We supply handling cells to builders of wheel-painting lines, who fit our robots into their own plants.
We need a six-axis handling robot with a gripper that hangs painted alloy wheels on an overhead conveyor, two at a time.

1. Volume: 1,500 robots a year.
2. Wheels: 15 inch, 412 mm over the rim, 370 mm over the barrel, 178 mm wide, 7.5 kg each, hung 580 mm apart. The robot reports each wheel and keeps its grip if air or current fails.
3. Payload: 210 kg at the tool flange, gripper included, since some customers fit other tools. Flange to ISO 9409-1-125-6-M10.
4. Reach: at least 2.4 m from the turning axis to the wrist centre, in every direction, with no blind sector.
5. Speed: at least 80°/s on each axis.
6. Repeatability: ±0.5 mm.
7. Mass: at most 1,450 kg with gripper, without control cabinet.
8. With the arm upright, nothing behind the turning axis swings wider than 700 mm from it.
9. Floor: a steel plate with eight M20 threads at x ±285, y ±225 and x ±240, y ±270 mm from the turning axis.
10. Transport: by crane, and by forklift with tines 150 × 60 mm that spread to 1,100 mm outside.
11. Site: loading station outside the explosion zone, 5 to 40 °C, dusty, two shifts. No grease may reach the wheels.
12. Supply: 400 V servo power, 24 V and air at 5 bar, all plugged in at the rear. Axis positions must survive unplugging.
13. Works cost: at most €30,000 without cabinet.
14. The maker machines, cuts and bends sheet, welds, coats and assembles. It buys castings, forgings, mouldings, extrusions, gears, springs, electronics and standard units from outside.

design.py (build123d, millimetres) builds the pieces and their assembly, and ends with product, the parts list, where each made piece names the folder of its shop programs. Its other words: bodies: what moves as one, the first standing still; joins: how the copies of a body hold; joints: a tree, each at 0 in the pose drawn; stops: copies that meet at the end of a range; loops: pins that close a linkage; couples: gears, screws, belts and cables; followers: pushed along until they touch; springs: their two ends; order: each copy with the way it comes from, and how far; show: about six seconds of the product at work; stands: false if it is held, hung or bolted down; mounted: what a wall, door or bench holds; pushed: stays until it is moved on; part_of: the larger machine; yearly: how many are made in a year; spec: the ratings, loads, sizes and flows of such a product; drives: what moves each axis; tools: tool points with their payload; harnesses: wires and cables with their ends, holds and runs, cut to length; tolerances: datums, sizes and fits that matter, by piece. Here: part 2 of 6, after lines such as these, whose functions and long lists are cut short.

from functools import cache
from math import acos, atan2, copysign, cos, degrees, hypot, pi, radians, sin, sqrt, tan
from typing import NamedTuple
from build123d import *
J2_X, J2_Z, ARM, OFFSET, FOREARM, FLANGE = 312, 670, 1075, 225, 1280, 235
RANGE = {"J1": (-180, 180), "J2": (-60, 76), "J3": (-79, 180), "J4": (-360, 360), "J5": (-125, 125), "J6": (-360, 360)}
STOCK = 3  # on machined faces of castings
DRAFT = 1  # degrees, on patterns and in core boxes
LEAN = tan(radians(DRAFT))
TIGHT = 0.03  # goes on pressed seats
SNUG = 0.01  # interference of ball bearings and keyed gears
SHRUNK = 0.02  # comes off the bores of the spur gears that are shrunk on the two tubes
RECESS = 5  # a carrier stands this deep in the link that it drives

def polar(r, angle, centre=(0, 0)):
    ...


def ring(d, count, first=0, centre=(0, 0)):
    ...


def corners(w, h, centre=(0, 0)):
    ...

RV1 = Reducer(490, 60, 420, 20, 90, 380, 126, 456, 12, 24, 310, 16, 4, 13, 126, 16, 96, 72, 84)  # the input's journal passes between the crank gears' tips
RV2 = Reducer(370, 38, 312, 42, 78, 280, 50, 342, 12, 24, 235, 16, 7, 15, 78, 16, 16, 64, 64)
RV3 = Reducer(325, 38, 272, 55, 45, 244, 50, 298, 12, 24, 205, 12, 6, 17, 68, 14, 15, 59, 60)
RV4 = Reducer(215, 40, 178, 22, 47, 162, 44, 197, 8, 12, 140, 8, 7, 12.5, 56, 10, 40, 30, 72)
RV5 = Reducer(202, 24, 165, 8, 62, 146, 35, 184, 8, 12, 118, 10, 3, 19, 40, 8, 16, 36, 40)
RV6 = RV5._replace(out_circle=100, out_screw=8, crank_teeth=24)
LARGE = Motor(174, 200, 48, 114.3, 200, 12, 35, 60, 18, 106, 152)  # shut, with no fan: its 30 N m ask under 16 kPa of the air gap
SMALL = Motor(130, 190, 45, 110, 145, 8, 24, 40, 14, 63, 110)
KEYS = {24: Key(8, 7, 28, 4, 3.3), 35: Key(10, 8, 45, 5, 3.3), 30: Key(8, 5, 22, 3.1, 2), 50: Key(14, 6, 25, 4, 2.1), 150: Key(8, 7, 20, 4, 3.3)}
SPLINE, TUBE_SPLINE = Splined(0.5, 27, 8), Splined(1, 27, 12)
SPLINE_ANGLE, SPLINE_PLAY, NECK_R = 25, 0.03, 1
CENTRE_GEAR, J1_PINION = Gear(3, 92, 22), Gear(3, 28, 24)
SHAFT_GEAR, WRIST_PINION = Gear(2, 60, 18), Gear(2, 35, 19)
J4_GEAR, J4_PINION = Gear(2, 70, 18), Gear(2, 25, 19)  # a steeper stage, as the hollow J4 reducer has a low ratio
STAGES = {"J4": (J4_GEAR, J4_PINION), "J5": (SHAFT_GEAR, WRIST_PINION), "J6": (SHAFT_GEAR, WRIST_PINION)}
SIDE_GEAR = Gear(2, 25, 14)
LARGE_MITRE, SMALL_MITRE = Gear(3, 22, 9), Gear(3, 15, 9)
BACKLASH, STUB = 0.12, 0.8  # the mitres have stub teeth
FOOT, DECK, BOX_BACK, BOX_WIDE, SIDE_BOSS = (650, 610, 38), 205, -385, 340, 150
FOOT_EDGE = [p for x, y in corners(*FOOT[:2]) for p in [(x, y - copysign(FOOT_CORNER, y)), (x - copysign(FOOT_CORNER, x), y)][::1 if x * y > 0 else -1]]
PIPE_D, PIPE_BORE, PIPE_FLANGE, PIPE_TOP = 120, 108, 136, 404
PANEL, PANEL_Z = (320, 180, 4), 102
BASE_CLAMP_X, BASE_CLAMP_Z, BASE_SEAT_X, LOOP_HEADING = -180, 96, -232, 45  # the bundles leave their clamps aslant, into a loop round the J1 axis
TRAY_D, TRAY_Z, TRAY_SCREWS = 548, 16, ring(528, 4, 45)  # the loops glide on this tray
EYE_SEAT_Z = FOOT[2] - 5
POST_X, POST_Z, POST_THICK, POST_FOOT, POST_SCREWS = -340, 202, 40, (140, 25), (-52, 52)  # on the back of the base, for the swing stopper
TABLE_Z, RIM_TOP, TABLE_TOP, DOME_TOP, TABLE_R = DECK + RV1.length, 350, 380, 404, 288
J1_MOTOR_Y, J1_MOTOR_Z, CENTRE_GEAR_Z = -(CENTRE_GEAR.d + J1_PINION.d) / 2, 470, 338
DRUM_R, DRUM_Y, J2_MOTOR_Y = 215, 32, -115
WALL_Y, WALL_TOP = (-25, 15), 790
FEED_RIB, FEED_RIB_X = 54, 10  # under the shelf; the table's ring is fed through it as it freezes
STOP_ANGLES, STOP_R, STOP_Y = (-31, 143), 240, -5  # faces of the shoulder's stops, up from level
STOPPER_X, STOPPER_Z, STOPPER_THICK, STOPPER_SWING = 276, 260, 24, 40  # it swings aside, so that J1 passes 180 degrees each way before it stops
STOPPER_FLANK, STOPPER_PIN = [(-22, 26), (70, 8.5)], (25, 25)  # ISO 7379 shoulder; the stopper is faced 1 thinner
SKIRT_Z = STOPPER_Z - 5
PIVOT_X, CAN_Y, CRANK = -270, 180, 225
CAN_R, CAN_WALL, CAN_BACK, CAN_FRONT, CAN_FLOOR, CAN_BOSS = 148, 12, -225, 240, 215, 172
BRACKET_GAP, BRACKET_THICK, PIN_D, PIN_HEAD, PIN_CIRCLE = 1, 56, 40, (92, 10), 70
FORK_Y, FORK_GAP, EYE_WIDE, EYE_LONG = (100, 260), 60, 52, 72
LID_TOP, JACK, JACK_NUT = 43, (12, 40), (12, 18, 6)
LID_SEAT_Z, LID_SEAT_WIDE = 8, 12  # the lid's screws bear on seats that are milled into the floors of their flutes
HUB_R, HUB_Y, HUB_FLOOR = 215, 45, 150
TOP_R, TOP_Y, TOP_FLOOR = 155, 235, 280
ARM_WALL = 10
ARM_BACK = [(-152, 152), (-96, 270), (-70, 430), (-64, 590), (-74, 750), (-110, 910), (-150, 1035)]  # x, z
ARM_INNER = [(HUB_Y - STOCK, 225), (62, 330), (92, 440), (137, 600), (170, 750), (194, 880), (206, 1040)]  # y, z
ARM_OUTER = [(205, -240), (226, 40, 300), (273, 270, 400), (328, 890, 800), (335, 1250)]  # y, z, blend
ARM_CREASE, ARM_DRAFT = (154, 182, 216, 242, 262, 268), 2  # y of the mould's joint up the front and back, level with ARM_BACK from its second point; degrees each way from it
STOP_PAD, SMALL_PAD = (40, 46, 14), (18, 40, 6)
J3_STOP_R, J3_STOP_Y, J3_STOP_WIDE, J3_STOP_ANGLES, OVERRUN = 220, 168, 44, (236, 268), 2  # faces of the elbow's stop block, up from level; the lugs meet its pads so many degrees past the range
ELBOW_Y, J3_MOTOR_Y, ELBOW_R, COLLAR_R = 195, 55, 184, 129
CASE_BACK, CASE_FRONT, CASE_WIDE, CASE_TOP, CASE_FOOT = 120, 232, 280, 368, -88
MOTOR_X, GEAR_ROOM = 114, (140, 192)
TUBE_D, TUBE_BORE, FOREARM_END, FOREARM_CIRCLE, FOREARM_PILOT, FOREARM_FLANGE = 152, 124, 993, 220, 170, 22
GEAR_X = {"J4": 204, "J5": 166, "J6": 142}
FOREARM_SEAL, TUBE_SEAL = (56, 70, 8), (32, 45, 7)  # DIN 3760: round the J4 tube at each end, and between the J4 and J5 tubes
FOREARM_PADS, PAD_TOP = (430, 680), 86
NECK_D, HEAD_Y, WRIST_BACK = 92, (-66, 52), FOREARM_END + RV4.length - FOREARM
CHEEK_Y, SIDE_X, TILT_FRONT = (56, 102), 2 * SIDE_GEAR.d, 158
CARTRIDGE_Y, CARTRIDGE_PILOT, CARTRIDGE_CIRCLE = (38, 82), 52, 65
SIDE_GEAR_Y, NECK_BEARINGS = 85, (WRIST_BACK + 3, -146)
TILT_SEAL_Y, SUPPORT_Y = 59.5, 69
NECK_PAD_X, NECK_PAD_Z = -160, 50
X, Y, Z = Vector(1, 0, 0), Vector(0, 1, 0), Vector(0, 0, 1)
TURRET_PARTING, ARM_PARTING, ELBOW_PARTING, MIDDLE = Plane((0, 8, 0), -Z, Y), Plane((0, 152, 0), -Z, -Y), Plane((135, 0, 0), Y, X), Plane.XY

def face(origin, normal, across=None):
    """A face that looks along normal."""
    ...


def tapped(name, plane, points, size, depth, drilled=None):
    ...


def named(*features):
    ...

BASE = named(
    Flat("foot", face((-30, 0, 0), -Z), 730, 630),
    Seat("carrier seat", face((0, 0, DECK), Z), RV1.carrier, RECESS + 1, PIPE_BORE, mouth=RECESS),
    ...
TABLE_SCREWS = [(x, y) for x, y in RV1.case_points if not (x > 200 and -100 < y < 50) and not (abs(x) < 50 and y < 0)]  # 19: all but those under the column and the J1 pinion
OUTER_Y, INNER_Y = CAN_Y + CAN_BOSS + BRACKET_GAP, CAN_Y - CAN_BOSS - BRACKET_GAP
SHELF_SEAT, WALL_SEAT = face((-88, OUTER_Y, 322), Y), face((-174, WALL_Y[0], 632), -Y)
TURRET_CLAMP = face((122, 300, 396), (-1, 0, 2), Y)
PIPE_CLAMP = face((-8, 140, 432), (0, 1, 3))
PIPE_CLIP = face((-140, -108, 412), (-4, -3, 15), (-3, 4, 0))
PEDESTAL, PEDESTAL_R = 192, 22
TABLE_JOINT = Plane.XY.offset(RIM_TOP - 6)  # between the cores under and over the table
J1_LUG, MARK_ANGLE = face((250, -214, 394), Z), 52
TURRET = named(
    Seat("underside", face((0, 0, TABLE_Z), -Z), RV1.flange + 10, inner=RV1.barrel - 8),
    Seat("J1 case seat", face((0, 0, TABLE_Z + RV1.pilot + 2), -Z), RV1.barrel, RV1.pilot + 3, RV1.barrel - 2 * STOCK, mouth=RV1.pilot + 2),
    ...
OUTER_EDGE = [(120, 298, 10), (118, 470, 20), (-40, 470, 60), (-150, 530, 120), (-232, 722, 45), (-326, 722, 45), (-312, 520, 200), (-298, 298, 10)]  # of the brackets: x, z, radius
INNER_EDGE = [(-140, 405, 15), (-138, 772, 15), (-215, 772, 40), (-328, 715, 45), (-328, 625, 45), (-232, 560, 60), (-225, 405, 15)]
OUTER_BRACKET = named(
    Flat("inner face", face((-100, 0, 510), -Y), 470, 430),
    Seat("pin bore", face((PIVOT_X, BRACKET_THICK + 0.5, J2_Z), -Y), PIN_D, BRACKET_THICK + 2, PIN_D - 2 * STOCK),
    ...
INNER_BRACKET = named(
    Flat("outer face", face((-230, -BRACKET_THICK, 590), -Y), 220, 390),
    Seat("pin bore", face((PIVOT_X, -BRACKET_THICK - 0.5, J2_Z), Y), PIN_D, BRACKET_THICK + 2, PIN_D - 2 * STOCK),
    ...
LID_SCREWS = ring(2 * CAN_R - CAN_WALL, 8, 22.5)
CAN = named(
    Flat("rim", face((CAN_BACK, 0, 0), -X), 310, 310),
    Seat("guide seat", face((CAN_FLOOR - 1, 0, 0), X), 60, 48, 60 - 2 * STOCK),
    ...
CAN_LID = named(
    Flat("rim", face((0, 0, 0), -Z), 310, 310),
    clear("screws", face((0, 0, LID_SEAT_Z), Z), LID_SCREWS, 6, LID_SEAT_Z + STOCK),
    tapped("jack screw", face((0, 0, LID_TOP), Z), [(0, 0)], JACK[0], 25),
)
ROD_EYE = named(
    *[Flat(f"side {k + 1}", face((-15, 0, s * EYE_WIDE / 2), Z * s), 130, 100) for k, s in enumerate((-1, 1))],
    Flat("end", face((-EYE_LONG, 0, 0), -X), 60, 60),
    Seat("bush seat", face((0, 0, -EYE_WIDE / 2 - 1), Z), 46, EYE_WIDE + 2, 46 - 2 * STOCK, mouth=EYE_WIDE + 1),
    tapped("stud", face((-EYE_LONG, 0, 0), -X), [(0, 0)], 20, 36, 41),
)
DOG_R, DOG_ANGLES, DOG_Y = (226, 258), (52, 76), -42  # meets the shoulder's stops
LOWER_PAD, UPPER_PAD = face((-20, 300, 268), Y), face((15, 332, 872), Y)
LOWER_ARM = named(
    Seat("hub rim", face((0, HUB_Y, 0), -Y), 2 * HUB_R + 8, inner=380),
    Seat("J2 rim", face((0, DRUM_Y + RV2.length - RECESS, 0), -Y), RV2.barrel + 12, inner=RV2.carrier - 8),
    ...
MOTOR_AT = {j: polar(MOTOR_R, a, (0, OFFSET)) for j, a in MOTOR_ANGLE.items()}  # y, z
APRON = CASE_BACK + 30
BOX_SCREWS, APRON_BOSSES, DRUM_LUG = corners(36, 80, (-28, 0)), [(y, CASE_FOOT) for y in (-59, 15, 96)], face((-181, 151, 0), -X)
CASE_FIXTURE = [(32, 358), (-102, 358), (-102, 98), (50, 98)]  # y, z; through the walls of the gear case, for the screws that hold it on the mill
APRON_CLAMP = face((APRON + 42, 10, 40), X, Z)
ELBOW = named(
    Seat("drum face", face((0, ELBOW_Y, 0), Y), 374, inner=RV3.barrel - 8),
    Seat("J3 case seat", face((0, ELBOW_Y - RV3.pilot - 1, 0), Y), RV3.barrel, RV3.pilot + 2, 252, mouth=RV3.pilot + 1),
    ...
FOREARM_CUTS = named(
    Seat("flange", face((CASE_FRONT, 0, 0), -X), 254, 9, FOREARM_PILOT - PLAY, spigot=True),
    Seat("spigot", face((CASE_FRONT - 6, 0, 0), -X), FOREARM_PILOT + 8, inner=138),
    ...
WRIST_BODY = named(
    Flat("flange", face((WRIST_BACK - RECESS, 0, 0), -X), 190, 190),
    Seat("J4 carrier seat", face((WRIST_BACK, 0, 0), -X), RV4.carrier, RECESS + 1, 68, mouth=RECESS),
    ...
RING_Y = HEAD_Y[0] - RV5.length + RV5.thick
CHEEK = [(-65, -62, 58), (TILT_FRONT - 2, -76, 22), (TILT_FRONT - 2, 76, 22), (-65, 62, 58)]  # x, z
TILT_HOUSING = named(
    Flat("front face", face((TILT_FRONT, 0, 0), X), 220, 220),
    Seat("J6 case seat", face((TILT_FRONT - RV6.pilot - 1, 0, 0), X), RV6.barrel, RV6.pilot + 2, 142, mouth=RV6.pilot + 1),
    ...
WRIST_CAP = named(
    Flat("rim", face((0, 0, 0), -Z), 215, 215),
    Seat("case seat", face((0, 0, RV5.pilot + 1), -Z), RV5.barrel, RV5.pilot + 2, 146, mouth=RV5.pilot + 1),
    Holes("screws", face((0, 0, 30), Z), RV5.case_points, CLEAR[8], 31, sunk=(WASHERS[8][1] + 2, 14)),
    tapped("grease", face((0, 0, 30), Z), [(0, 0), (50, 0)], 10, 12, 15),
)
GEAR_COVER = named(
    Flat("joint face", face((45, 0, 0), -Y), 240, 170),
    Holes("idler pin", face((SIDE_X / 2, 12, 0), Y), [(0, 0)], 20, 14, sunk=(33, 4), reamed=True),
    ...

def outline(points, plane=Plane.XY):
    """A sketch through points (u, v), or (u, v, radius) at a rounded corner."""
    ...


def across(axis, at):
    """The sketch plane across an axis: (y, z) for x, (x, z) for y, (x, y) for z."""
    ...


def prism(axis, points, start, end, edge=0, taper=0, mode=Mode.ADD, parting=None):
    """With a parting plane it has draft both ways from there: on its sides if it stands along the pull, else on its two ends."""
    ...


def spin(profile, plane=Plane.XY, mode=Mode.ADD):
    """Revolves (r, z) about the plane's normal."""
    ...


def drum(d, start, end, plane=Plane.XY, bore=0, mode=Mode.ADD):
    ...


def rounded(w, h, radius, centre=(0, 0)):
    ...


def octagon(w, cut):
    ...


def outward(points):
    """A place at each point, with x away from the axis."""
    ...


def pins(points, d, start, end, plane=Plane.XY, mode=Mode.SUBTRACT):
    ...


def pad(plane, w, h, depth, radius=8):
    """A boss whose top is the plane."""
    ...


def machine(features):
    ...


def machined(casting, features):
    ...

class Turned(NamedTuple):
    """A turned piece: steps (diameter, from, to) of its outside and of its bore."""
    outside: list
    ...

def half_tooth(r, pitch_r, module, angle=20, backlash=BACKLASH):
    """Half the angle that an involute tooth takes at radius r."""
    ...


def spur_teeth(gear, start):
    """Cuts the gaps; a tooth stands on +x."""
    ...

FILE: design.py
def keyway(bore, start, end):
    half, top = KEYS[round(bore)].wide / 2, bore / 2 + KEYS[round(bore)].way
    prism("z", [(0, -half), (top, -half), (top, half), (0, half)], start, end, mode=Mode.SUBTRACT)


def key_shape(d, z, mode):
    """A parallel key, or its seat, on the +x side of a shaft along z."""
    size = KEYS[d]
    with BuildSketch(face((d / 2 - size.sunk, 0, z), X, Z)) as sketch:
        SlotOverall(size.length, size.wide)
    extrude(sketch.sketch, size.high, mode=mode)


def spline_section(spline, hub):
    """The outline of a hub's hole or of a shaft; a tooth of the shaft stands on +x."""
    pitch_r = spline.module * spline.teeth / 2
    radii = (spline.bore / 2 - 0.05 if hub else spline.root / 2, pitch_r, spline.tip / 2 + 0.07)
    flank = [(r, degrees(half_tooth(r, pitch_r, spline.module, SPLINE_ANGLE, 0 if hub else SPLINE_PLAY))) for r in radii]
    return [polar(r, 360 * k / spline.teeth + side * half) for k in range(spline.teeth) for side in (-1, 1) for r, half in flank[::-side]]


def spline_bore(spline, start, end):
    prism("z", spline_section(spline, True), start, end, mode=Mode.SUBTRACT)


def spline_end(spline, end, shoulder):
    """Cuts the neck and the gaps on a shaft along z."""
    (neck, low, high), (start, stop) = spline.neck(end, shoulder), spline.span(end, shoulder)
    spin([(neck / 2, low, NECK_R), (spline.tip, low), (spline.tip, high), (neck / 2, high, NECK_R)], mode=Mode.SUBTRACT)
    with BuildSketch(Plane.XY.offset(start)) as gaps:
        Circle(spline.tip)
        Polygon(*spline_section(spline, False), align=None, mode=Mode.SUBTRACT)
    extrude(gaps.sketch, stop - start, dir=Z, mode=Mode.SUBTRACT)


def sector(inner, outer, start, end, radius, centre=(0, 0)):
    """A four-sided lug between two radii and two angles."""
    return [(*polar(r, a, centre), radius) for r, a in ((inner, start), (outer, start), (outer, end), (inner, end))]


def on_cone(gear, share, height, side=0):
    """A point of a mitre gear whose apex is the origin: share of the way to the heel, and at the heel height above the pitch cone."""
    return Vector(gear.d / 2 + height / sqrt(2), side, -gear.d / 2 + height / sqrt(2)) * share


def mitre_toe(gear):
    return 1 - gear.width / (gear.d / sqrt(2))


def mitre_flank(gear):
    """(height, half width) of a tooth gap at the heel, from root to above the tip."""
    r = gear.d / sqrt(2)
    gaps = [(r + h * gear.module, pi * gear.module / (2 * r) - half_tooth(r + h * gear.module, r, gear.module)) for h in (-1, -0.5, 0, 0.5, STUB + 0.15)]
    return [(q * cos(a) - r, q * sin(a) + 0.04) for q, a in gaps]


def mitre_rim(gear):
    """(r, z) of the blank from the back cone over the tips to the toe."""
    m, toe = gear.module, mitre_toe(gear)
    heel_root, heel_tip, toe_tip = on_cone(gear, 1, -1.6 * m), on_cone(gear, 1, STUB * m), on_cone(gear, toe, STUB * m)
    return [(round(p.X, 2), round(p.Z, 2)) for p in (heel_root, heel_tip, toe_tip)]


def mitre_teeth(gear):
    """Cuts the gaps of straight teeth; a tooth stands on +x."""
    flank = mitre_flank(gear)
    section = flank + [(h, -w) for h, w in flank[::-1]]
    toe, heel = ([on_cone(gear, share, h, w) for h, w in section] for share in (0.6, 1.05))
    sides = [(toe[k - 1], toe[k], heel[k], heel[k - 1]) for k in range(len(section))]
    gap = Solid(Shell([Face(Wire.make_polygon(points)) for points in (toe, heel, *sides)]))
    add([Rot(0, 0, (k + 0.5) * 360 / gear.teeth) * gap for k in range(gear.teeth)], mode=Mode.SUBTRACT)


class Plate(NamedTuple):
    """A flat piece on z = 0. holes: (x, y, d); windows: outlines."""
    thick: float
    edge: list
    holes: list = ()
    windows: list = ()


def flat_piece(plate, features=None):
    with BuildPart() as piece:
        prism("z", plate.edge, 0, plate.thick)
        for d in {h[2] for h in plate.holes}:
            pins([h[:2] for h in plate.holes if h[2] == d], d, 0, plate.thick)
        for window in plate.windows:
            prism("z", window, 0, plate.thick, mode=Mode.SUBTRACT)
        machine(features or {})
    return piece.part


class Folded(NamedTuple):
    """Bent sheet: path (x, z) is one face, the metal lies on its left, from y = start to end. holes: (x, y, z, d) on that face."""
    thick: float
    path: list
    start: float
    end: float
    holes: list = ()

    @property
    def radius(self):
        return 1.5 * self.thick

    @property
    def headings(self):
        return [degrees(atan2(b[1] - a[1], b[0] - a[0])) for a, b in zip(self.path, self.path[1:])]

    @property
    def turns(self):
        return [(b - a + 180) % 360 - 180 for a, b in zip(self.headings, self.headings[1:])]

    def leg_of(self, x, z):
        detour = lambda a, b: hypot(x - a[0], z - a[1]) + hypot(x - b[0], z - b[1]) - hypot(a[0] - b[0], a[1] - b[1])
        return min(range(len(self.path) - 1), key=lambda k: detour(*self.path[k:k + 2]))


def folded_piece(sheet, features=None):
    t, r, path, headings = sheet.thick, sheet.radius, sheet.path, sheet.headings
    near, far = [path[0]], [polar(t, headings[0] + 90, path[0])]
    for corner, heading, turn in zip(path[1:], headings, sheet.turns):
        near.append((*corner, r + t * (turn > 0)))
        far.append((*polar(t / cos(radians(turn / 2)), heading + turn / 2 + 90, corner), r + t * (turn < 0)))
    with BuildPart() as piece:
        prism("y", [*near, path[-1], polar(t, headings[-1] + 90, path[-1]), *far[::-1]], sheet.start, sheet.end)
        for x, y, z, d in sheet.holes:
            u, v = polar(1, headings[sheet.leg_of(x, z)] + 90)
            drum(d, -1, t + 1, face((x, y, z), (u, 0, v)), mode=Mode.SUBTRACT)
        machine(features or {})
    return piece.part


# ---------------------------------------------------------------- Castings
@cache
def base_casting():
    a, high = FOOT[0] / 2, FOOT[2]
    box_joint = across("z", PANEL_Z)
    with BuildPart() as base:
        prism("z", FOOT_EDGE, -STOCK, high, taper=2)
        spin([(0, 20), (299, 20), (299, high - 1), (247, 165, 40), (245, DECK + RECESS, 6), (0, DECK + RECESS)])
        prism("x", [(-BOX_WIDE / 2 - 4, -STOCK), (BOX_WIDE / 2 + 4, -STOCK), (BOX_WIDE / 2, 196, 10), (-BOX_WIDE / 2, 196, 10)], BOX_BACK, -150)  # connector box
        prism("z", rounded(148, 694, 10), -STOCK, SIDE_BOSS, taper=DRAFT)  # seats of the fork pockets
        prism("x", [(-110, 20), (110, 20), (70, 62, 15), (-70, 62, 15)], 250, a - 6)  # bridge over the front
        prism("x", [(-84, high), (84, high), (64, 52, 8), (-64, 52, 8)], 302, a, mode=Mode.SUBTRACT)
        prism("x", [(-154, -4), (154, -4), (148, 6, 4), (-148, 6, 4)], 0, a + 1, mode=Mode.SUBTRACT)  # the foot bears at its corners
        prism("y", [(-164, -4), (164, -4), (158, 6, 4), (-158, 6, 4)], -350, 350, mode=Mode.SUBTRACT)
        for x, y in BASE["lifting eyes"].points:
            spin([(0, EYE_SEAT_Z), (21, EYE_SEAT_Z), (22, high), (0, high)], face((x, y, 0), Z), Mode.SUBTRACT)
        with BuildPart(mode=Mode.SUBTRACT):
            spin([(0, -STOCK), (278, -STOCK), (276, 40, 20), (226, 168, 25), (PIPE_BORE / 2 + 1, 168, 20), (PIPE_BORE / 2, DECK - 7), (PIPE_FLANGE / 2 - STOCK - 0.4, DECK - 7),
                  (PIPE_FLANGE / 2 - STOCK, DECK + STOCK), (RV1.carrier / 2 - STOCK - 1, DECK + STOCK), (RV1.carrier / 2 - STOCK, DECK + 9), (0, DECK + 9)])
            prism("z", rounded(112, 660, 10), -12, 101, edge=6, taper=1.5)
            for x, y in TRAY_SCREWS:
                extrude(outline(rounded(44, 28, 12, (9, 0)), face((x, y, TRAY_Z), Z, (x, y, 0))), 110, taper=-1.5, mode=Mode.SUBTRACT)
        prism("z", rounded(280, 280, 16, (-270, 0)), PANEL_Z - 65, PANEL_Z + 65, edge=12, mode=Mode.SUBTRACT, parting=box_joint)
        prism("z", rounded(100, BOX_WIDE - 26, 12, (-312, 0)), 14, 182, edge=8, mode=Mode.SUBTRACT, parting=box_joint)
        prism("y", [(BASE_SEAT_X, BASE_CLAMP_Z + 12), (BASE_SEAT_X + 30, BASE_CLAMP_Z + 12, 6), (BASE_SEAT_X + 32, 180), (BASE_SEAT_X, 180)], -96, 96, parting=across("z", 180))  # seat of the cable hanger
        pad(BASE["post seat"].plane.offset(STOCK), POST_THICK + 6, POST_FOOT[0] + 4, 15, 4)
        pad(face((POST_X - 2, 0, PANEL_Z + 64), -Z), POST_THICK + 8, POST_FOOT[0] + 4, 20, 4)
    return base.part


def make_base():
    return machined(base_casting(), BASE)


COLUMN_ROOM = [(135, 384, 10), (250, 380, 20), (296, 336, 15), (374, 364, 15), (382, 465, 10), (250, 462, 60), (140, 525, 8)]


@cache
def turret_casting():
    shoulder, pedestal, low = face((J2_X, 0, J2_Z), Y), face((0, J1_MOTOR_Y, 0), Z), TABLE_Z - STOCK
    parting, joint = TURRET_PARTING, TABLE_JOINT
    with BuildPart() as turret:
        spin([(0, low), (RV1.flange / 2 + 2, low), (RV1.flange / 2 + 2, TABLE_Z), (TABLE_R - 1, TABLE_Z), (TABLE_R, RIM_TOP, 6), (270, RIM_TOP + 1, 5), (268, TABLE_TOP, 12), (135, TABLE_TOP, 12), (120, DOME_TOP, 12), (0, DOME_TOP)])
        prism("z", [(-295, 60, 20), (135, 60), (135, OUTER_Y - 2, 16), (-295, OUTER_Y - 2, 4)], TABLE_Z, RIM_TOP - 2, parting=joint)  # shelf of the outer bracket
        pad(SHELF_SEAT.offset(STOCK), 404, 46, 8)
        spin([(0, DRUM_Y + STOCK), (DRUM_R - 0.5, DRUM_Y + STOCK), (DRUM_R, parting.origin.Y), (DRUM_R - 2, -62, 25), (170, -104, 20), (163, -128, 5), (151, -128, 4), (148, J2_MOTOR_Y - STOCK, 4),
              (0, J2_MOTOR_Y - STOCK)], shoulder)
        prism("y", [(110, 330), (265, 305, 20), (392, 350, 25), (410, 520), (125, 640)], -100, 28, edge=10, parting=parting)  # column
        with BuildPart():  # wall
            prism("y", [(-212, 340), (200, 340), (200, WALL_TOP), (-212, WALL_TOP - 12, 30)], WALL_Y[0] + 2, WALL_Y[1], edge=6, parting=parting)
            for start, end in ((-40, parting.origin.Y), (2 * parting.origin.Y + 40, parting.origin.Y)):  # arch for the cables
                prism("y", [(-136, DOME_TOP, 20), (86, DOME_TOP, 20), (86, 713, 100), (-136, 713, 100)], *sorted((start, end)), mode=Mode.SUBTRACT, parting=across("y", start))
        pad(WALL_SEAT.offset(STOCK), 60, 266, 8, 22)
        prism("z", [(-120, -15), (170, -82), (230, -82), (230, -15)], 758, 779, edge=4, parting=parting)  # rib from wall to drum
        prism("y", sector(DRUM_R - 40, DRUM_R - 3, MARK_ANGLE - 3, MARK_ANGLE + 3, 2, (J2_X, J2_Z)), -92, -46, parting=parting)  # seat of J2's zero mark
        prism("z", rounded(PEDESTAL, PEDESTAL, PEDESTAL_R, (0, J1_MOTOR_Y)), joint.origin.Z, J1_MOTOR_Z + STOCK, parting=joint)
        prism("z", [(218, -146), (180, -200), (262, -262, 10), (298, -212, 10)], 338, J1_LUG.origin.Z, edge=5, parting=joint)  # lug for the optional stop that narrows J1
        prism("y", [(245, 310), (285, 310), (306, 340, 10), (304, 420, 10), (248, 440, 6)], 45, 63, edge=3, parting=joint)  # rib beside the column
        for angle in STOP_ANGLES:
            middle, back = polar(STOP_R - 14, angle, (J2_X, J2_Z)), angle - copysign(90, 90 - angle)
            prism("y", [(*polar(deep, back, polar(out, angle, middle)), 3) for out, deep in ((-45, 0), (45, 0), (45, 45), (-45, 45))], STOP_Y - 35, STOP_Y + 35, parting=parting)
        x, _, z = TURRET_CLAMP.origin
        prism("y", [(x - 30, 340), (x - 18, z - 9), (x + 18, z + 9), (x + 22, z - 4), (x + 23, joint.origin.Z), (x + 10, 330)], 249, 350, parting=joint)  # seat of the cable clamp
        for seat, w, h in ((PIPE_CLAMP, 103, 38), (PIPE_CLIP, 86, 30)):
            with BuildPart():
                extrude(outline(rounded(w, h, 8), face((seat.origin.X, seat.origin.Y, TABLE_TOP - 5), Z, seat.x_dir)), 80, taper=DRAFT)
                split(bisect_by=seat, keep=Keep.BOTTOM)
        prism("y", corners(120, 52, (360, 405)), -61, 1, edge=8, mode=Mode.SUBTRACT, parting=across("y", -30))  # core window
        prism("y", COLUMN_ROOM, -82, 10, mode=Mode.SUBTRACT, parting=across("y", -30))
        with BuildPart(mode=Mode.SUBTRACT):  # the skirt and the shelf are hollow from below
            spin([(0, low), (275, low), (274, 334, 8), (0, 334)])
            prism("z", [(-280, 75, 10), (120, 75), (120, OUTER_Y - 40, 10), (-280, OUTER_Y - 40, 10)], low, 332, taper=1.5)
            spin([(0, low), (RV1.flange / 2 + 2, low), (RV1.flange / 2 + 2, TABLE_Z), (RV1.flange / 2 + 3, 340), (0, 340)], mode=Mode.SUBTRACT)
            prism("z", corners(FEED_RIB, OUTER_Y, (FEED_RIB_X, OUTER_Y / 2)), low, 340, taper=-1.5, mode=Mode.SUBTRACT)
        with BuildPart():  # front skirt; the swing stopper bears on the cheeks of its notch
            for half, r, top in ((36, TABLE_R - 3, 338), (17, 308, 345)):
                revolve(outline([(254, SKIRT_Z - STOCK), (r - 1.4, SKIRT_Z - STOCK), (r, top), (244, top), (244, TABLE_Z + 3), (253, TABLE_Z + 3)], Plane.XZ.rotated((0, 0, -half))), Axis.Z, 2 * half)
            cheek = [polar(hypot(x, y), degrees(atan2(y, x)) + STOPPER_SWING, (STOPPER_X, 0)) for x, y in STOPPER_FLANK]
            prism("z", cheek + [(x, -y) for x, y in cheek[::-1]], SKIRT_Z - STOCK, TABLE_Z - 7, mode=Mode.SUBTRACT)
            pins([(STOPPER_X, 0)], 58, SKIRT_Z - STOCK, TABLE_Z - 7)
            drum(40, -6, STOCK, TURRET["stopper seat"].plane)
        for x, y in TABLE_SCREWS:
            if abs(x) < PEDESTAL / 2 and y < 0:  # flutes in the pedestal
                prism("z", rounded(43, 27, 13, (x + copysign(8, x), y)), TABLE_TOP, J1_MOTOR_Z + 5, mode=Mode.SUBTRACT, parting=across("z", J2_Z))
        spin([(0, low), (RV1.barrel / 2 - STOCK + 0.5, low), (RV1.barrel / 2 - STOCK - 1, 364, 10), (92.3, 364), (92, 379), (86, 379), (86, 384), (72, 384), (72, 393), (64.5, 393), (64, 420), (0, 420)], mode=Mode.SUBTRACT)
        spin([(0, 330), (52, 330), (52, 352), (74, 366, 8), (74, 446, 10), (52, 450), (52, J1_MOTOR_Z - 7), (54, J1_MOTOR_Z - 7), (54, J1_MOTOR_Z + 5), (0, J1_MOTOR_Z + 5)], pedestal, Mode.SUBTRACT)
        spin([(0, 40), (RV2.barrel / 2 - STOCK + 1, 40), (RV2.barrel / 2 - STOCK, -9), (144, -9), (144.3, -22), (196, -22, 8), (194, -54, 10), (152, -92, 15), (52.3, -92),
              (52, -108), (54, -108), (54.5, -125), (0, -125)], shoulder, Mode.SUBTRACT)
        for p in ring(LARGE.circle, 4, 45):  # the motor's screws end outside the grease
            spin([(0, -93), (16, -93), (15, -80), (0, -80)], shoulder.shift_origin(shoulder.from_local_coords(p)))
    return turret.part


def make_turret():
    return machined(turret_casting(), TURRET)


BRACKET_POCKET = [(95, 362, 12), (95, 445, 12), (-50, 445, 70), (-170, 510, 120), (-212, 605, 12), (-292, 605, 12), (-278, 362, 12)]


@cache
def outer_bracket_casting():
    with BuildPart() as bracket:
        prism("y", OUTER_EDGE, -STOCK, BRACKET_THICK - 10, taper=1.5)
        fillet(bracket.faces().sort_by(Axis.Y)[-1].edges(), 6)
        spin([(0, 32), (47, 32), (46, BRACKET_THICK), (0, BRACKET_THICK)], face((PIVOT_X, 0, J2_Z), Y))
        for x, z, w, h in ((45, 324, 120, 40), (-236, 324, 112, 40), (40, 420, 90, 50), (-160, 410, 100, 60), (-280, 520, 30, 90)):
            pad(face((x, BRACKET_THICK, z), Y), w, h, 18)
        prism("y", BRACKET_POCKET, -STOCK, 30, taper=3, mode=Mode.SUBTRACT)
        drum(PIN_D - 2 * STOCK, -10, 70, face((PIVOT_X, 0, J2_Z), Y), mode=Mode.SUBTRACT)
    return bracket.part


def make_outer_bracket():
    return machined(outer_bracket_casting(), OUTER_BRACKET)


@cache
def inner_bracket_casting():
    with BuildPart() as bracket:
        prism("y", INNER_EDGE, -BRACKET_THICK - STOCK, WALL_Y[0] - INNER_Y - 2, taper=1.5)
        pad(INNER_BRACKET["seat"].plane.offset(STOCK), 60, 266, 8, 22)
        spin([(0, -40), (48, -40), (46, STOCK, 2), (0, STOCK)], face((PIVOT_X, 0, J2_Z), Y))
        drum(PIN_D - 2 * STOCK, -70, 10, face((PIVOT_X, 0, J2_Z), Y), mode=Mode.SUBTRACT)
    return bracket.part


def make_inner_bracket():
    return machined(inner_bracket_casting(), INNER_BRACKET)


@cache
def can_casting():
    back, inner, boss = CAN_BACK - STOCK, CAN_R - CAN_WALL, CAN_BOSS + STOCK
    flange = [(*p, 14) for p in octagon(2 * CAN_R + 6, 62)]
    with BuildPart() as can:
        spin([(0, -boss - 1), (41, -boss - 1), (54, -125), (54, 125), (41, boss + 1), (0, boss + 1)], Plane.XZ)  # trunnions
        prism("y", corners(120, 120), -boss, boss, mode=Mode.INTERSECT, parting=MIDDLE)
        prism("z", rounded(106, 2 * CAN_BOSS - 20, 10), -53, 53, edge=6, parting=MIDDLE)
        spin([(0, back), (CAN_R, back), (CAN_R, CAN_FRONT - 10), (47, CAN_FRONT - 10), (42, CAN_FRONT + 18, 4), (0, CAN_FRONT + 21)], Plane.YZ)
        prism("x", [flange[0], (CAN_R + 5, 0, 200), *flange[1:5], (-CAN_R - 5, 0, 200), *flange[5:]], CAN_FRONT - 39, CAN_FRONT, edge=4, parting=MIDDLE)  # front flange
        spin([(0, back), (inner, back), (inner, CAN_FLOOR, 4), (30 - STOCK, CAN_FLOOR), (30 - STOCK, CAN_FRONT + 21), (0, CAN_FRONT + 21)], Plane.YZ, Mode.SUBTRACT)
    return can.part


def make_balancer_can():
    return machined(can_casting(), CAN)


@cache
def can_lid_casting():
    floor = LID_SEAT_Z + STOCK
    with BuildPart() as lid:
        spin([(0, 22), (14, 22, 2), (22, 32, 6), (126, 32, 22), (127, -STOCK), (CAN_R + 0.1, -STOCK), (CAN_R - 1, 40, 38), (62, 40), (60, LID_TOP), (50, LID_TOP), (48, 40),
              (20, 40), (18, LID_TOP), (0, LID_TOP)])
        with BuildPart(mode=Mode.PRIVATE) as flute:  # of a screw
            spin([(0, floor), (7, floor), (8.5, LID_TOP), (0, LID_TOP)])
            prism("x", [(-7, floor), (7, floor), (8.5, LID_TOP), (-8.5, LID_TOP)], 0, CAN_WALL)
        add([place * flute.part for place in outward(LID_SCREWS)], mode=Mode.SUBTRACT)
    return lid.part


def make_balancer_lid():
    with BuildPart() as lid:
        add(can_lid_casting())
        with BuildSketch(across("z", LID_SEAT_Z)):
            with Locations(*outward(LID_SCREWS)):
                SlotCenterPoint((CAN_WALL, 0), (0, 0), LID_SEAT_WIDE)
        extrude(amount=STOCK, mode=Mode.SUBTRACT)
        machine(CAN_LID)
    return lid.part


@cache
def rod_eye_casting():
    half = EYE_WIDE / 2 + STOCK
    with BuildPart() as eye:
        prism("z", [(35, -36, 34), (35, 36, 34), (-20, 36, 40), (-EYE_LONG - STOCK, 26), (-EYE_LONG - STOCK, -26), (-20, -36, 40)], -half, half, taper=2, parting=MIDDLE)
        drum(46 - 2 * STOCK, -half, half, mode=Mode.SUBTRACT)
    return eye.part


def make_rod_eye():
    return machined(rod_eye_casting(), ROD_EYE)


ROD_SLOT = [polar(r, a) for r, a in ((186, 180), (186, 160), (186, 140), (330, 125), (400, 180), (330, 250), (186, 220), (186, 200))]


def arm_side(wall, y=None):
    """The lower arm from the side: two hubs, a straight front and a hollow back. It is widest at its crease; with y, as the draft leaves it there."""
    lean = degrees(atan2(HUB_R - TOP_R, ARM))
    inset = lambda crease: wall + abs((y or crease) - crease) * tan(radians(ARM_DRAFT))
    point = lambda p, crease: (p[0], y or crease, p[1])
    heading = lambda angle: (cos(radians(angle)), 0, sin(radians(angle)))
    low, top = ([point(polar(r - inset(crease), a, (0, z)), crease) for a in angles]
                for r, z, crease, angles in ((HUB_R, 0, ARM_PARTING.origin.Y, (150, 270, lean)), (TOP_R, ARM, ARM_CREASE[-1], (lean, 90, 195))))
    levels = list(zip(ARM_BACK[1:-1], ARM_CREASE))
    with BuildLine() as side:
        ThreePointArc(*low)
        Spline(low[2], *[point(((HUB_R - inset(c) - z * sin(radians(lean))) / cos(radians(lean)), z), c) for (_, z), c in levels], top[0], tangents=[heading(90 + lean)] * 2)
        ThreePointArc(*top)
        Spline(top[2], *[point((x + inset(c), z), c) for (x, z), c in levels[::-1]], low[0], tangents=[heading(285), heading(240)])
    return side.wire()


def arm_front(wall=0):
    """The lower arm from the front: it leans outward and thins toward the elbow."""
    inner = [(y + wall, z) for y, z in ARM_INNER]
    outer = [(y - wall, *rest) for y, *rest in ARM_OUTER]
    with BuildSketch(Plane.YZ) as front:
        with BuildLine():
            Spline(*inner, tangents=[(0, 1), (0, 1)])
            Polyline(inner[0], (inner[0][0], outer[0][1]), *[p[:2] for p in outer], (inner[-1][0], outer[-1][1]), inner[-1])
        make_face()
        for y, z, radius in outer[1:-1]:
            fillet(front.vertices().sort_by_distance((y, z, 0))[0], radius)
    return front.sketch


def arm_body(wall, radius):
    with BuildPart() as body:
        add(Solid.make_loft([arm_side(wall, 20), arm_side(wall), arm_side(wall, 360)], ruled=True))
        extrude(arm_front(wall), 300, both=True, mode=Mode.INTERSECT)
        sides = [f for f in body.faces() if abs(f.normal_at().Y) < 0.1]
        fillet([e for e in body.edges() if sum(e in f.edges() for f in sides) == 1], radius)
    return body.part


def hub_point(wall):
    """The hub's recess runs out upward in a point."""
    sections = []
    for y, z, r in ((205, 0, 166), (295, 190, 70)):
        with BuildSketch(across("y", y)) as section:
            with Locations((0, z)):
                Circle(r + wall)
        sections.append(section.sketch)
    loft(sections, ruled=True, mode=Mode.SUBTRACT)


CORE_HOLES, CORE_HOLE_D, GATE_PAD = [(50, 335), (50, 800)], 64, (64, 46)  # x, z; the pad under the hub is where the gate is cut off


@cache
def arm_room():
    """The lower arm's hollow, and the prints on which its core stands"""
    hub, top = face((0, 0, 0), Y), face((0, 0, ARM), Y)
    with BuildPart() as room:
        add(arm_body(ARM_WALL, 10))
        prism("y", [(-300, 175), (300, 85), (300, ARM - 70), (-300, ARM - 100)], 0, 400, mode=Mode.INTERSECT)
        spin([(0, 0), (208, 0), (206, 116), (186, 126), (191, 400), (0, 400)], hub, Mode.SUBTRACT)
        spin([(0, 0), (190, 0), (180, TOP_Y + 13), (144, TOP_Y + 13), (147, 400), (0, 400)], top, Mode.SUBTRACT)
        hub_point(ARM_WALL + 2)
        for holes in (LOWER_ARM["guard screws"], LOWER_ARM["upper plate screws"]):
            for head in holes.heads():
                spin([(0, -26), (12, -26), (16, 0), (0, 0)], Plane(head), Mode.SUBTRACT)
        for x, z in CORE_HOLES:
            spin([(0, 250), (CORE_HOLE_D / 2 + 1, 250), (CORE_HOLE_D / 2 - 2, 380), (0, 380)], face((x, 0, z), Y))
    return room.part

@cache
def arm_outside():
    hub, top, pin = face((0, 0, 0), Y), face((0, 0, ARM), Y), face((-CRANK, 0, 0), Y)
    seat2, seat3, parting = DRUM_Y + RV2.length, ELBOW_Y + RV3.length, ARM_PARTING
    rim2, rim3 = seat2 - RECESS - STOCK, TOP_Y - STOCK
    with BuildPart() as arm:
        add(arm_body(0, 16))
        prism("y", ROD_SLOT[4:], CAN_Y, CAN_Y + FORK_GAP, mode=Mode.SUBTRACT)
        prism("y", [(-120, -150), (-120, 150), (-CRANK - 67, 49, 55), (-CRANK - 67, -49, 55)], *FORK_Y, edge=8, parting=parting)  # fork of the balancer rod
        prism("y", sector(DOG_R[0] - 1, DOG_R[1] + 2, DOG_ANGLES[0] - 0.4, DOG_ANGLES[1] + 0.4, 8), DOG_Y, 90, edge=4, parting=parting)
        prism("y", sector(J3_STOP_R - 22, J3_STOP_R + 28, *J3_STOP_ANGLES, 3, (0, ARM)), J3_STOP_Y, J3_STOP_Y + J3_STOP_WIDE, parting=across("y", TOP_Y))  # stop block of the elbow
        prism("z", corners(*GATE_PAD, (0, parting.origin.Y + GATE_PAD[1] / 2 - 8)), -HUB_R - 1, 10 - HUB_R)
        spin([(0, 0), (14, 0), (16, -22), (0, -22)], LOWER_ARM["rim hole"].plane)
        for name in ("equipment hole 1", "equipment hole 2", "equipment hole 3"):
            spin([(0, 0), (14, 0), (20, -12), (0, -12)], LOWER_ARM[name].plane)
        spin([(0, 36), (193, 36), (191, rim2), (RV2.carrier / 2 - STOCK + 0.2, rim2), (RV2.carrier / 2 - STOCK, seat2 - STOCK), (92, seat2 - STOCK), (84, HUB_FLOOR + 1, 10), (0, HUB_FLOOR + 1)], hub, Mode.SUBTRACT)
        spin([(0, HUB_FLOOR + 20), (98, HUB_FLOOR + 20, 4), (100, HUB_FLOOR + STOCK), (173, HUB_FLOOR + STOCK, 6), (175, 215), (177, 300), (0, 300)], hub, Mode.SUBTRACT)
        hub_point(0)
        for plane in (LOWER_PAD, UPPER_PAD):
            pad(plane, 104, 30, 36 if plane is LOWER_PAD else 16)
        spin([(0, 150), (176, 150), (170, rim3), (RV3.carrier / 2 - STOCK + 0.2, rim3), (RV3.carrier / 2 - STOCK, seat3 - STOCK), (78, seat3 - STOCK), (70, TOP_FLOOR, 10), (0, TOP_FLOOR)], top, Mode.SUBTRACT)
        spin([(0, TOP_FLOOR + 16), (85, TOP_FLOOR + 16, 4), (87, TOP_FLOOR + STOCK), (128, TOP_FLOOR + STOCK, 8), (133, 345), (0, 345)], top, Mode.SUBTRACT)
        prism("y", ROD_SLOT, CAN_Y - FORK_GAP / 2, CAN_Y + FORK_GAP / 2, mode=Mode.SUBTRACT)
        drum(PIN_D - 2 * STOCK, LOWER_ARM["pin bore"].plane.origin.Y + STOCK, 270, pin, mode=Mode.SUBTRACT)
    return arm.part


@cache
def lower_arm_casting():
    with BuildPart() as arm:
        add(arm_outside())
        add(arm_room(), mode=Mode.SUBTRACT)
    return arm.part


def make_lower_arm():
    return machined(lower_arm_casting(), LOWER_ARM)


@cache
def elbow_casting():
    hinge, forward, half, parting = face((0, 0, 0), Y), face((0, 0, OFFSET), X), CASE_WIDE / 2, ELBOW_PARTING
    stand = octagon(178, 16)
    with BuildPart() as elbow:
        spin([(0, ELBOW_Y + STOCK), (ELBOW_R, ELBOW_Y + STOCK), (ELBOW_R + 1, 159, 4), (164, 156, 6), (156, 132, 20), (122, 102, 15), (0, 98)], hinge)
        prism("y", [*stand[:3], (0, 90.5), *stand[3:7], (0, -90.5), stand[7]], J3_MOTOR_Y - STOCK, 110, parting=Plane.YZ)  # the saddle core joins the mould at x = 0
        pad(DRUM_LUG, 28, 46, 30, 5)
        prism("x", [(-half, 88, 25), (half, 88, 25), (half, CASE_TOP, 25), (-half, CASE_TOP, 25)], CASE_BACK, CASE_FRONT - 8, edge=4, parting=parting)  # gear case
        prism("x", [(-133.5, 91.5, 22), (0, 91.5, 22), (0, OFFSET), (133.5, OFFSET, 22), (133.5, 358.5, 22), (-133.5, 358.5, 22)], MOTOR_X - STOCK, CASE_BACK + 10, parting=parting)  # pad of the wrist's motors
        for at in CASE_FIXTURE[:3]:
            spin([(0, MOTOR_X - 5), (8, MOTOR_X - 5), (7, CASE_BACK), (0, CASE_BACK)], face((0, *at), X), Mode.SUBTRACT)
        spin([(0, 200), (136, 200), (COLLAR_R, CASE_FRONT + STOCK), (0, CASE_FRONT + STOCK)], forward)
        prism("x", [(-half, 120), (-half, CASE_FOOT, 35), (160, CASE_FOOT, 10), (160, 120)], CASE_BACK, APRON, edge=3, parting=parting)  # apron under the gear case
        prism("y", [(20, -150, 20), (200, CASE_FOOT, 25), (226, -40, 25), *[(x, 240 - LEAN * (x - parting.origin.X), r) for x, r in ((226, 6), (131, 25))], (20, 150, 20)],
              136, 166, edge=3, parting=parting)  # side web
        for y in (-128, -45, 70):  # ribs
            prism("y", [(APRON - 5, -20), (CASE_FRONT - 14, 95), (CASE_FRONT - 14, 110), (APRON - 5, 110)] if y < -100 else [(APRON - 5, -60), (APRON + 25, 95), (APRON - 5, 95)], y - 8, y + 8, parting=parting)
        pad(APRON_CLAMP, 104, 40, 50)
        for k, (side, thick) in enumerate(((-1, STOP_PAD[2]), (1, SMALL_PAD[2]))):  # lugs for the two ends of J3
            angle = J3_STOP_ANGLES[k] - RANGE["J3"][1 - k] + side * (OVERRUN + degrees(thick / J3_STOP_R))
            prism("y", sector(175, CASE_FRONT - 2, angle, angle + 13 * side, 4), 140, J3_STOP_Y + 16, parting=across("y", 162))
        for at in APRON_BOSSES:
            spin([(0, CASE_BACK + 4), (16.5, CASE_BACK + 4), (17, parting.origin.X), (16.5, APRON - 4), (0, APRON - 4)], face((0, *at), X))
        pad(ELBOW["pad hole"].plane, 36, 36, 10)
        spin([(0, 200), (RV3.barrel / 2 - STOCK + 1, 200), (RV3.barrel / 2 - STOCK, 142), (127, 142), (126, 119, 4), (78, 117, 6), (76, 74, 8), (54.5, 72), (54, 45), (0, 45)], hinge, Mode.SUBTRACT)
        spin([(0, 150), (77.5, 150), (76, 227), (82, 227), (82.5, 240), (0, 240)], forward, Mode.SUBTRACT)
        prism("x", [(-117, 108, 20), (124, 108, 20), (124, CASE_TOP - 20, 20), (-117, CASE_TOP - 20, 20)], *GEAR_ROOM, edge=4, mode=Mode.SUBTRACT, parting=across("x", sum(GEAR_ROOM) / 2))
        for joint, at in MOTOR_AT.items():
            r, floor = STAGES[joint][1].tip + 4.5, GEAR_X[joint] + 21
            spin([(0, MOTOR_X - 10), (52.5, MOTOR_X - 10), (52, MOTOR_X + 7), (43, MOTOR_X + 7), (43.5, GEAR_ROOM[0] + 6), (r + 1.4, GEAR_ROOM[0] + 6), (r, floor), (0, floor)], face((0, *at), X), Mode.SUBTRACT)
    return elbow.part


def make_elbow_housing():
    return machined(elbow_casting(), ELBOW)


@cache
def forearm_casting():
    r, back, flange, end = TUBE_D / 2, CASE_FRONT - STOCK, CASE_FRONT + FOREARM_FLANGE, FOREARM_END + STOCK
    with BuildPart() as forearm:
        spin([(0, back - 6), (88, back - 6), (88, back), (125, back), (125, flange + 2, 4), (96, flange + 2, 3), (r, 375, 150), (r, 790, 120), (90, 860, 150), (94, 935, 30),
              (RV4.flange / 2, 962, 12), (RV4.flange / 2, end), (0, end)], Plane.YZ)
        with BuildPart():  # draft on the flange's back, from the parting through the axis
            drum(250, back, flange + 5, Plane.YZ)
            extrude(outline(corners(60, 300, (flange - 26, 0))), 130, both=True, taper=1, mode=Mode.INTERSECT)
        for x in FOREARM_PADS:
            pad(face((x, 0, PAD_TOP), Z), 26, 76, 28, 10)
        spin([(0, end), (86, end), (86, 973), (83, 973), (82, 920, 8), (50, 918, 3), (49, 929), (37, 929), (37, 916), (32, 916), (32, 898), (48, 898, 2), (50, 906, 3), (79, 906, 10), (78, 860, 100), (TUBE_BORE / 2, 790, 100),
              (TUBE_BORE / 2, 372, 100), (82, 256, 8), (50, 254, 3), (49, 275, 2), (32, 275), (32, 258), (37, 258), (37, 240), (70, 239), (70, back - 6), (0, back - 6)],
             Plane.YZ, Mode.SUBTRACT)  # a web for a bearing and its seal at each end
    return forearm.part


def make_forearm():
    return machined(forearm_casting(), FOREARM_CUTS)


@cache
def wrist_body_casting():
    back, tilt, r = WRIST_BACK - RECESS - STOCK, face((0, 0, 0), Y), NECK_D / 2
    with BuildPart() as body:
        spin([(0, back), (90, back), (89, WRIST_BACK + 30, 4), (79, WRIST_BACK + 30, 2), (78, WRIST_BACK + 22), (60, WRIST_BACK + 22, 2), (57, -186, 15), (r, -166, 20), (r, -5), (0, -5)], Plane.YZ)
        spin([(0, -70), (78, -70), (78, -42, 5), (48, -40, 3), (48, HEAD_Y[1] + STOCK - 1), (23, HEAD_Y[1] + STOCK), (0, HEAD_Y[1] + STOCK)], tilt)
        prism("z", [(-200, -30), (-200, -52, 10), (-70, -66), (-40, -30)], -16, 16, edge=5, taper=2, parting=MIDDLE)  # rib to the reducer's seat
        for k in (1, 2):
            pad(WRIST_BODY[f"stop {k}"].plane, 44, 48, 16, 5)
        spin([(0, back), (RV4.carrier / 2 - STOCK, back), (RV4.carrier / 2 - STOCK, WRIST_BACK - STOCK), (35, WRIST_BACK - STOCK + 1), (35, -133), (33, -133), (33, -124), (37.5, -124), (37.5, -12), (0, -12)], Plane.YZ, Mode.SUBTRACT)
        spin([(0, -71), (RV5.carrier / 2 - STOCK, -71), (RV5.carrier / 2 - STOCK, HEAD_Y[0] - STOCK), (38, HEAD_Y[0] - STOCK + 1), (38, 36, 3), (23, 36.5), (23, 60), (0, 60)], tilt, Mode.SUBTRACT)
    return body.part


def make_wrist_body():
    return machined(wrist_body_casting(), WRIST_BODY)


@cache
def tilt_housing_casting():
    tilt, side, front = face((0, 0, 0), Y), face((SIDE_X, 0, 0), Y), TILT_FRONT + STOCK
    flange = [(*p, 12) for p in octagon(204, 26)]
    with BuildPart() as housing:
        prism("x", [flange[0], (103.5, 0), *flange[1:5], (-103.5, 0), *flange[5:]], 129, front, parting=MIDDLE)
        drum(202, TILT_FRONT - 2, front, Plane.YZ)
        spin([(0, RING_Y - STOCK), (102, RING_Y - STOCK), (102, -73, 5), (78, -72), (0, -72)], tilt)
        prism("y", [(20, -96), (150, -78), (150, 78), (20, 96)], RING_Y + 3, -74, edge=4, parting=MIDDLE)
        prism("y", CHEEK, CHEEK_Y[0], CHEEK_Y[1] + STOCK, parting=MIDDLE)
        prism("y", [(SIDE_X - 44, -28, 14), (135, -74), (135, 74), (SIDE_X - 44, 28, 14), (SIDE_X - 45, 0)], -80, 60)  # box of the last mitre pair
        spin([(0, 26), (49.5, 28), (49.5, 60), (0, 60)], side)
        for y in (-64, 52):  # ribs to the flange
            prism("y", [(92, -44), (134, -84), (134, 84), (92, 44)], y - 6, y + 8, parting=MIDDLE)
        for end in RANGE["J5"]:  # room for the neck and its pads at both ends of travel
            neck = face((0, 0, 0), (-cos(radians(end)), 0, sin(radians(end))), Y)
            drum(NECK_D + 4, 20, 200, neck, mode=Mode.SUBTRACT)
            extrude(outline(corners(54, 2 * (NECK_PAD_Z + SMALL_PAD[2] + 1.5)), neck.offset(-NECK_PAD_X - 26)), 60, dir=neck.z_dir, mode=Mode.SUBTRACT)
        drum(RV5.barrel - 2 * STOCK, -120, -71, tilt, mode=Mode.SUBTRACT)
        spin([(0, -73), (81, -73), (81, -38), (0, -36)], tilt, Mode.SUBTRACT)
        spin([(0, 50), (43, 50), (43, TILT_SEAL_Y + 2), (45.5, TILT_SEAL_Y + 2), (45.5, SUPPORT_Y + 2), (47, SUPPORT_Y + 2), (47, 90), (0, 90)], tilt, Mode.SUBTRACT)
        prism("z", rounded(42, 44, 6, (119, -58)), -22, 22, edge=4, mode=Mode.SUBTRACT, parting=MIDDLE)
        prism("y", [(-51.5, -56, 51), (SIDE_X + 45, -41.5, 44), (SIDE_X + 45, 41.5, 44), (-51.5, 56, 51)], CARTRIDGE_Y[1] - 1, 110, mode=Mode.SUBTRACT, parting=MIDDLE)
        spin([(0, -28), (26.5, -27, 4), (26.5, 36), (23, 36), (23, HEAD_Y[1] + STOCK), (43.5, HEAD_Y[1] + STOCK), (43.5, 90), (0, 90)], side, Mode.SUBTRACT)
        prism("z", corners(23, 21, (136.5, 65.5)), -26, 26, mode=Mode.SUBTRACT, parting=MIDDLE)  # grease way
        spin([(0, SIDE_X), (26, SIDE_X), (26, 137), (72, 138), (72, 152), (RV6.barrel / 2 - STOCK, 152), (RV6.barrel / 2 - STOCK, 170), (0, 170)], Plane.YZ, Mode.SUBTRACT)
    return housing.part


def make_tilt_housing():
    return machined(tilt_housing_casting(), TILT_HOUSING)


@cache
def wrist_cap_casting():
    with BuildPart() as cap:
        spin([(0, 22), (73, 22, 3), (74, 6), (RV5.barrel / 2 - STOCK, 6), (RV5.barrel / 2 - STOCK + 0.5, -STOCK), (101, -STOCK), (100, 19, 6), (90, 27, 6), (80, 30, 20), (0, 30)])
    return cap.part


def make_wrist_cap():
    return machined(wrist_cap_casting(), WRIST_CAP)


@cache
def gear_cover_casting():
    with BuildPart() as cover:
        prism("y", CHEEK, -STOCK, 12, taper=2)
        chamfer(cover.faces().sort_by(Axis.Y)[-1].edges(), 3)
    return cover.part


def make_gear_cover():
    return machined(gear_cover_casting(), GEAR_COVER)


# ---------------------------------------------------------------- Gears and shafts
SMALL_HUB, LARGE_HUB, MITRE_FACE = -38, -50, {SMALL_MITRE: -18, LARGE_MITRE: -29}
PINION_FROM = 6  # from a motor's face
JOURNAL, DRAW = 15 + SNUG, 0.5  # a splined end stops short of its gear's face, so that the end screw draws the gear up
SMALL_END, LARGE_END = DRAW - MITRE_FACE[SMALL_MITRE], DRAW - MITRE_FACE[LARGE_MITRE]  # from the apex
STUB_BEARING = -130  # from the wrist centre
CENTRE_BLANK = Turned([(2 * CENTRE_GEAR.tip, 0, CENTRE_GEAR.width)], [(150, 0, CENTRE_GEAR.width)])
IDLER_BLANK = Turned([(2 * SIDE_GEAR.tip, 0, SIDE_GEAR.width)], [(32 - TIGHT, 0, SIDE_GEAR.width)])
SIDE_SHAFT = Turned([(SPLINE.tip, SMALL_END, -SMALL_HUB), (JOURNAL, -SMALL_HUB, CARTRIDGE_Y[1]), (19.5, CARTRIDGE_Y[1], SIDE_GEAR_Y), (2 * SIDE_GEAR.tip, SIDE_GEAR_Y, SIDE_GEAR_Y + SIDE_GEAR.width)])
SIDE_SPLINE = (SPLINE, SMALL_END, -SMALL_HUB)
GEAR_BLANKS = {"J4": Turned([(2 * J4_GEAR.tip, 0, J4_GEAR.width), (66, J4_GEAR.width, 39), (59, 39, 41)], [(55 - SNUG, 0, 13), (50 - SHRUNK, 13, 41)]),
               "J5": Turned([(2 * SHAFT_GEAR.tip, 0, SHAFT_GEAR.width), (46, SHAFT_GEAR.width, 36), (39, 36, 38)], [(35 - SNUG, 0, 11), (30 - SHRUNK, 11, 38)]),
               "J6": Turned([(18, -2, 0), (2 * SHAFT_GEAR.tip, 0, SHAFT_GEAR.width), (23, SHAFT_GEAR.width, 24)], [(SPLINE.bore, -2, 24)])}
# Each tube ends short of the bearing behind it, whose inner ring turns with the next shaft. The J6 bar has to pass its tube, so a ring makes its shoulder.
SHOULDER_RING, TUBE_END = (15, 21, 1.5), 969
TUBE_SEAL_X = TUBE_END - TUBE_SEAL[2] - 1
SHAFTS = {"J4": Turned([(50 + SNUG, 218, 261), (FOREARM_SEAL[0], 261, 278), (57, 278, 896), (FOREARM_SEAL[0], 896, 913), (50 + SNUG, 913, TUBE_END)],
                       [(39, 218, TUBE_SEAL_X), (TUBE_SEAL[1], TUBE_SEAL_X, TUBE_END)]),
          "J5": Turned([(30 + SNUG, 179.5, 217), (36, 217, 950), (TUBE_SEAL[0], 950, 1042), (TUBE_SPLINE.tip, 1042, 1085)], [(20, 179.5, 1085)]),
          "J6": Turned([(10 + SNUG, 132, 140), (SPLINE.tip, 140, 166), (JOURNAL, 166, 177 + SHOULDER_RING[2]), (17, 177 + SHOULDER_RING[2], 1089), (SPLINE.tip, 1089, 1118)]),
          "stub": Turned([(SPLINE.tip, 1120, 1142), (JOURNAL, 1142, 1159), (19, 1159, 1163), (21, 1163, 1231), (JOURNAL, 1231, FOREARM + SMALL_HUB),
                          (SPLINE.tip, FOREARM + SMALL_HUB, FOREARM - SMALL_END)])}
SHAFT_KEYS = {"J4": (232, 945), "J5": (192.5,)}
SEAL_TRACKS = (FOREARM_SEAL[0], TUBE_SEAL[0])


def shaft_splines(joint):
    """(spline, free end, shoulder) of each splined step; the wrist slides on to those of the J5 and J6 shafts."""
    middle = max(SHAFTS[joint].outside)[1]
    return [(spline, *((start, end) if start < middle else (end, start))) for d, start, end in SHAFTS[joint].outside for spline in (SPLINE, TUBE_SPLINE) if d == spline.tip]


def end_thread(z, way):
    return named(tapped("end screw", face((0, 0, z), Z * way), [(0, 0)], 6, 11.5, 13.5))


SIDE_CUTS, STUB_CUTS = end_thread(SMALL_END, -1), end_thread(FOREARM - SMALL_END, 1)


def pinion_blank(gear, motor, reach):
    seat = motor.shaft_length + 1  # of the end washer
    return Turned([(motor.shaft + 18, PINION_FROM, reach - gear.width), (2 * gear.tip, reach - gear.width, reach)], [(motor.shaft, PINION_FROM, seat), (motor.shaft + 9, seat, reach)])


PINION_BLANKS = {"J1": pinion_blank(J1_PINION, LARGE, J1_MOTOR_Z - CENTRE_GEAR_Z + 1),
                 **{j: pinion_blank(pinion, SMALL, GEAR_X[j] - MOTOR_X + pinion.width) for j, (_, pinion) in STAGES.items()}}


def spur_gear(gear, blank):
    with BuildPart() as wheel:
        spin(blank.profile)
        spur_teeth(gear, max(blank.outside)[1])
    return wheel.part


def keyed_gear(gear, blank):
    with BuildPart() as wheel:
        add(spur_gear(gear, blank))
        keyway(min(blank.bore)[0], blank.bore[0][1], blank.bore[-1][2])
    return wheel.part


def make_centre_gear():
    return keyed_gear(CENTRE_GEAR, CENTRE_BLANK)


def make_j1_pinion():
    return keyed_gear(J1_PINION, PINION_BLANKS["J1"])


def make_j4_pinion():
    return keyed_gear(J4_PINION, PINION_BLANKS["J4"])


def make_j5_pinion():
    return keyed_gear(WRIST_PINION, PINION_BLANKS["J5"])


def make_j6_pinion():
    return keyed_gear(WRIST_PINION, PINION_BLANKS["J6"])


def make_j4_gear():
    return keyed_gear(J4_GEAR, GEAR_BLANKS["J4"])


def make_j5_gear():
    return keyed_gear(SHAFT_GEAR, GEAR_BLANKS["J5"])


def make_j6_gear():
    with BuildPart() as gear:
        add(spur_gear(SHAFT_GEAR, GEAR_BLANKS["J6"]))
        spline_bore(SPLINE, *GEAR_BLANKS["J6"].bore[0][1:])
    return gear.part


def make_idler_gear():
    return spur_gear(SIDE_GEAR, IDLER_BLANK)


def make_side_gear():
    with BuildPart() as gear:
        add(spur_gear(SIDE_GEAR, SIDE_SHAFT))
        spline_end(*SIDE_SPLINE)
        machine(SIDE_CUTS)
    return gear.part
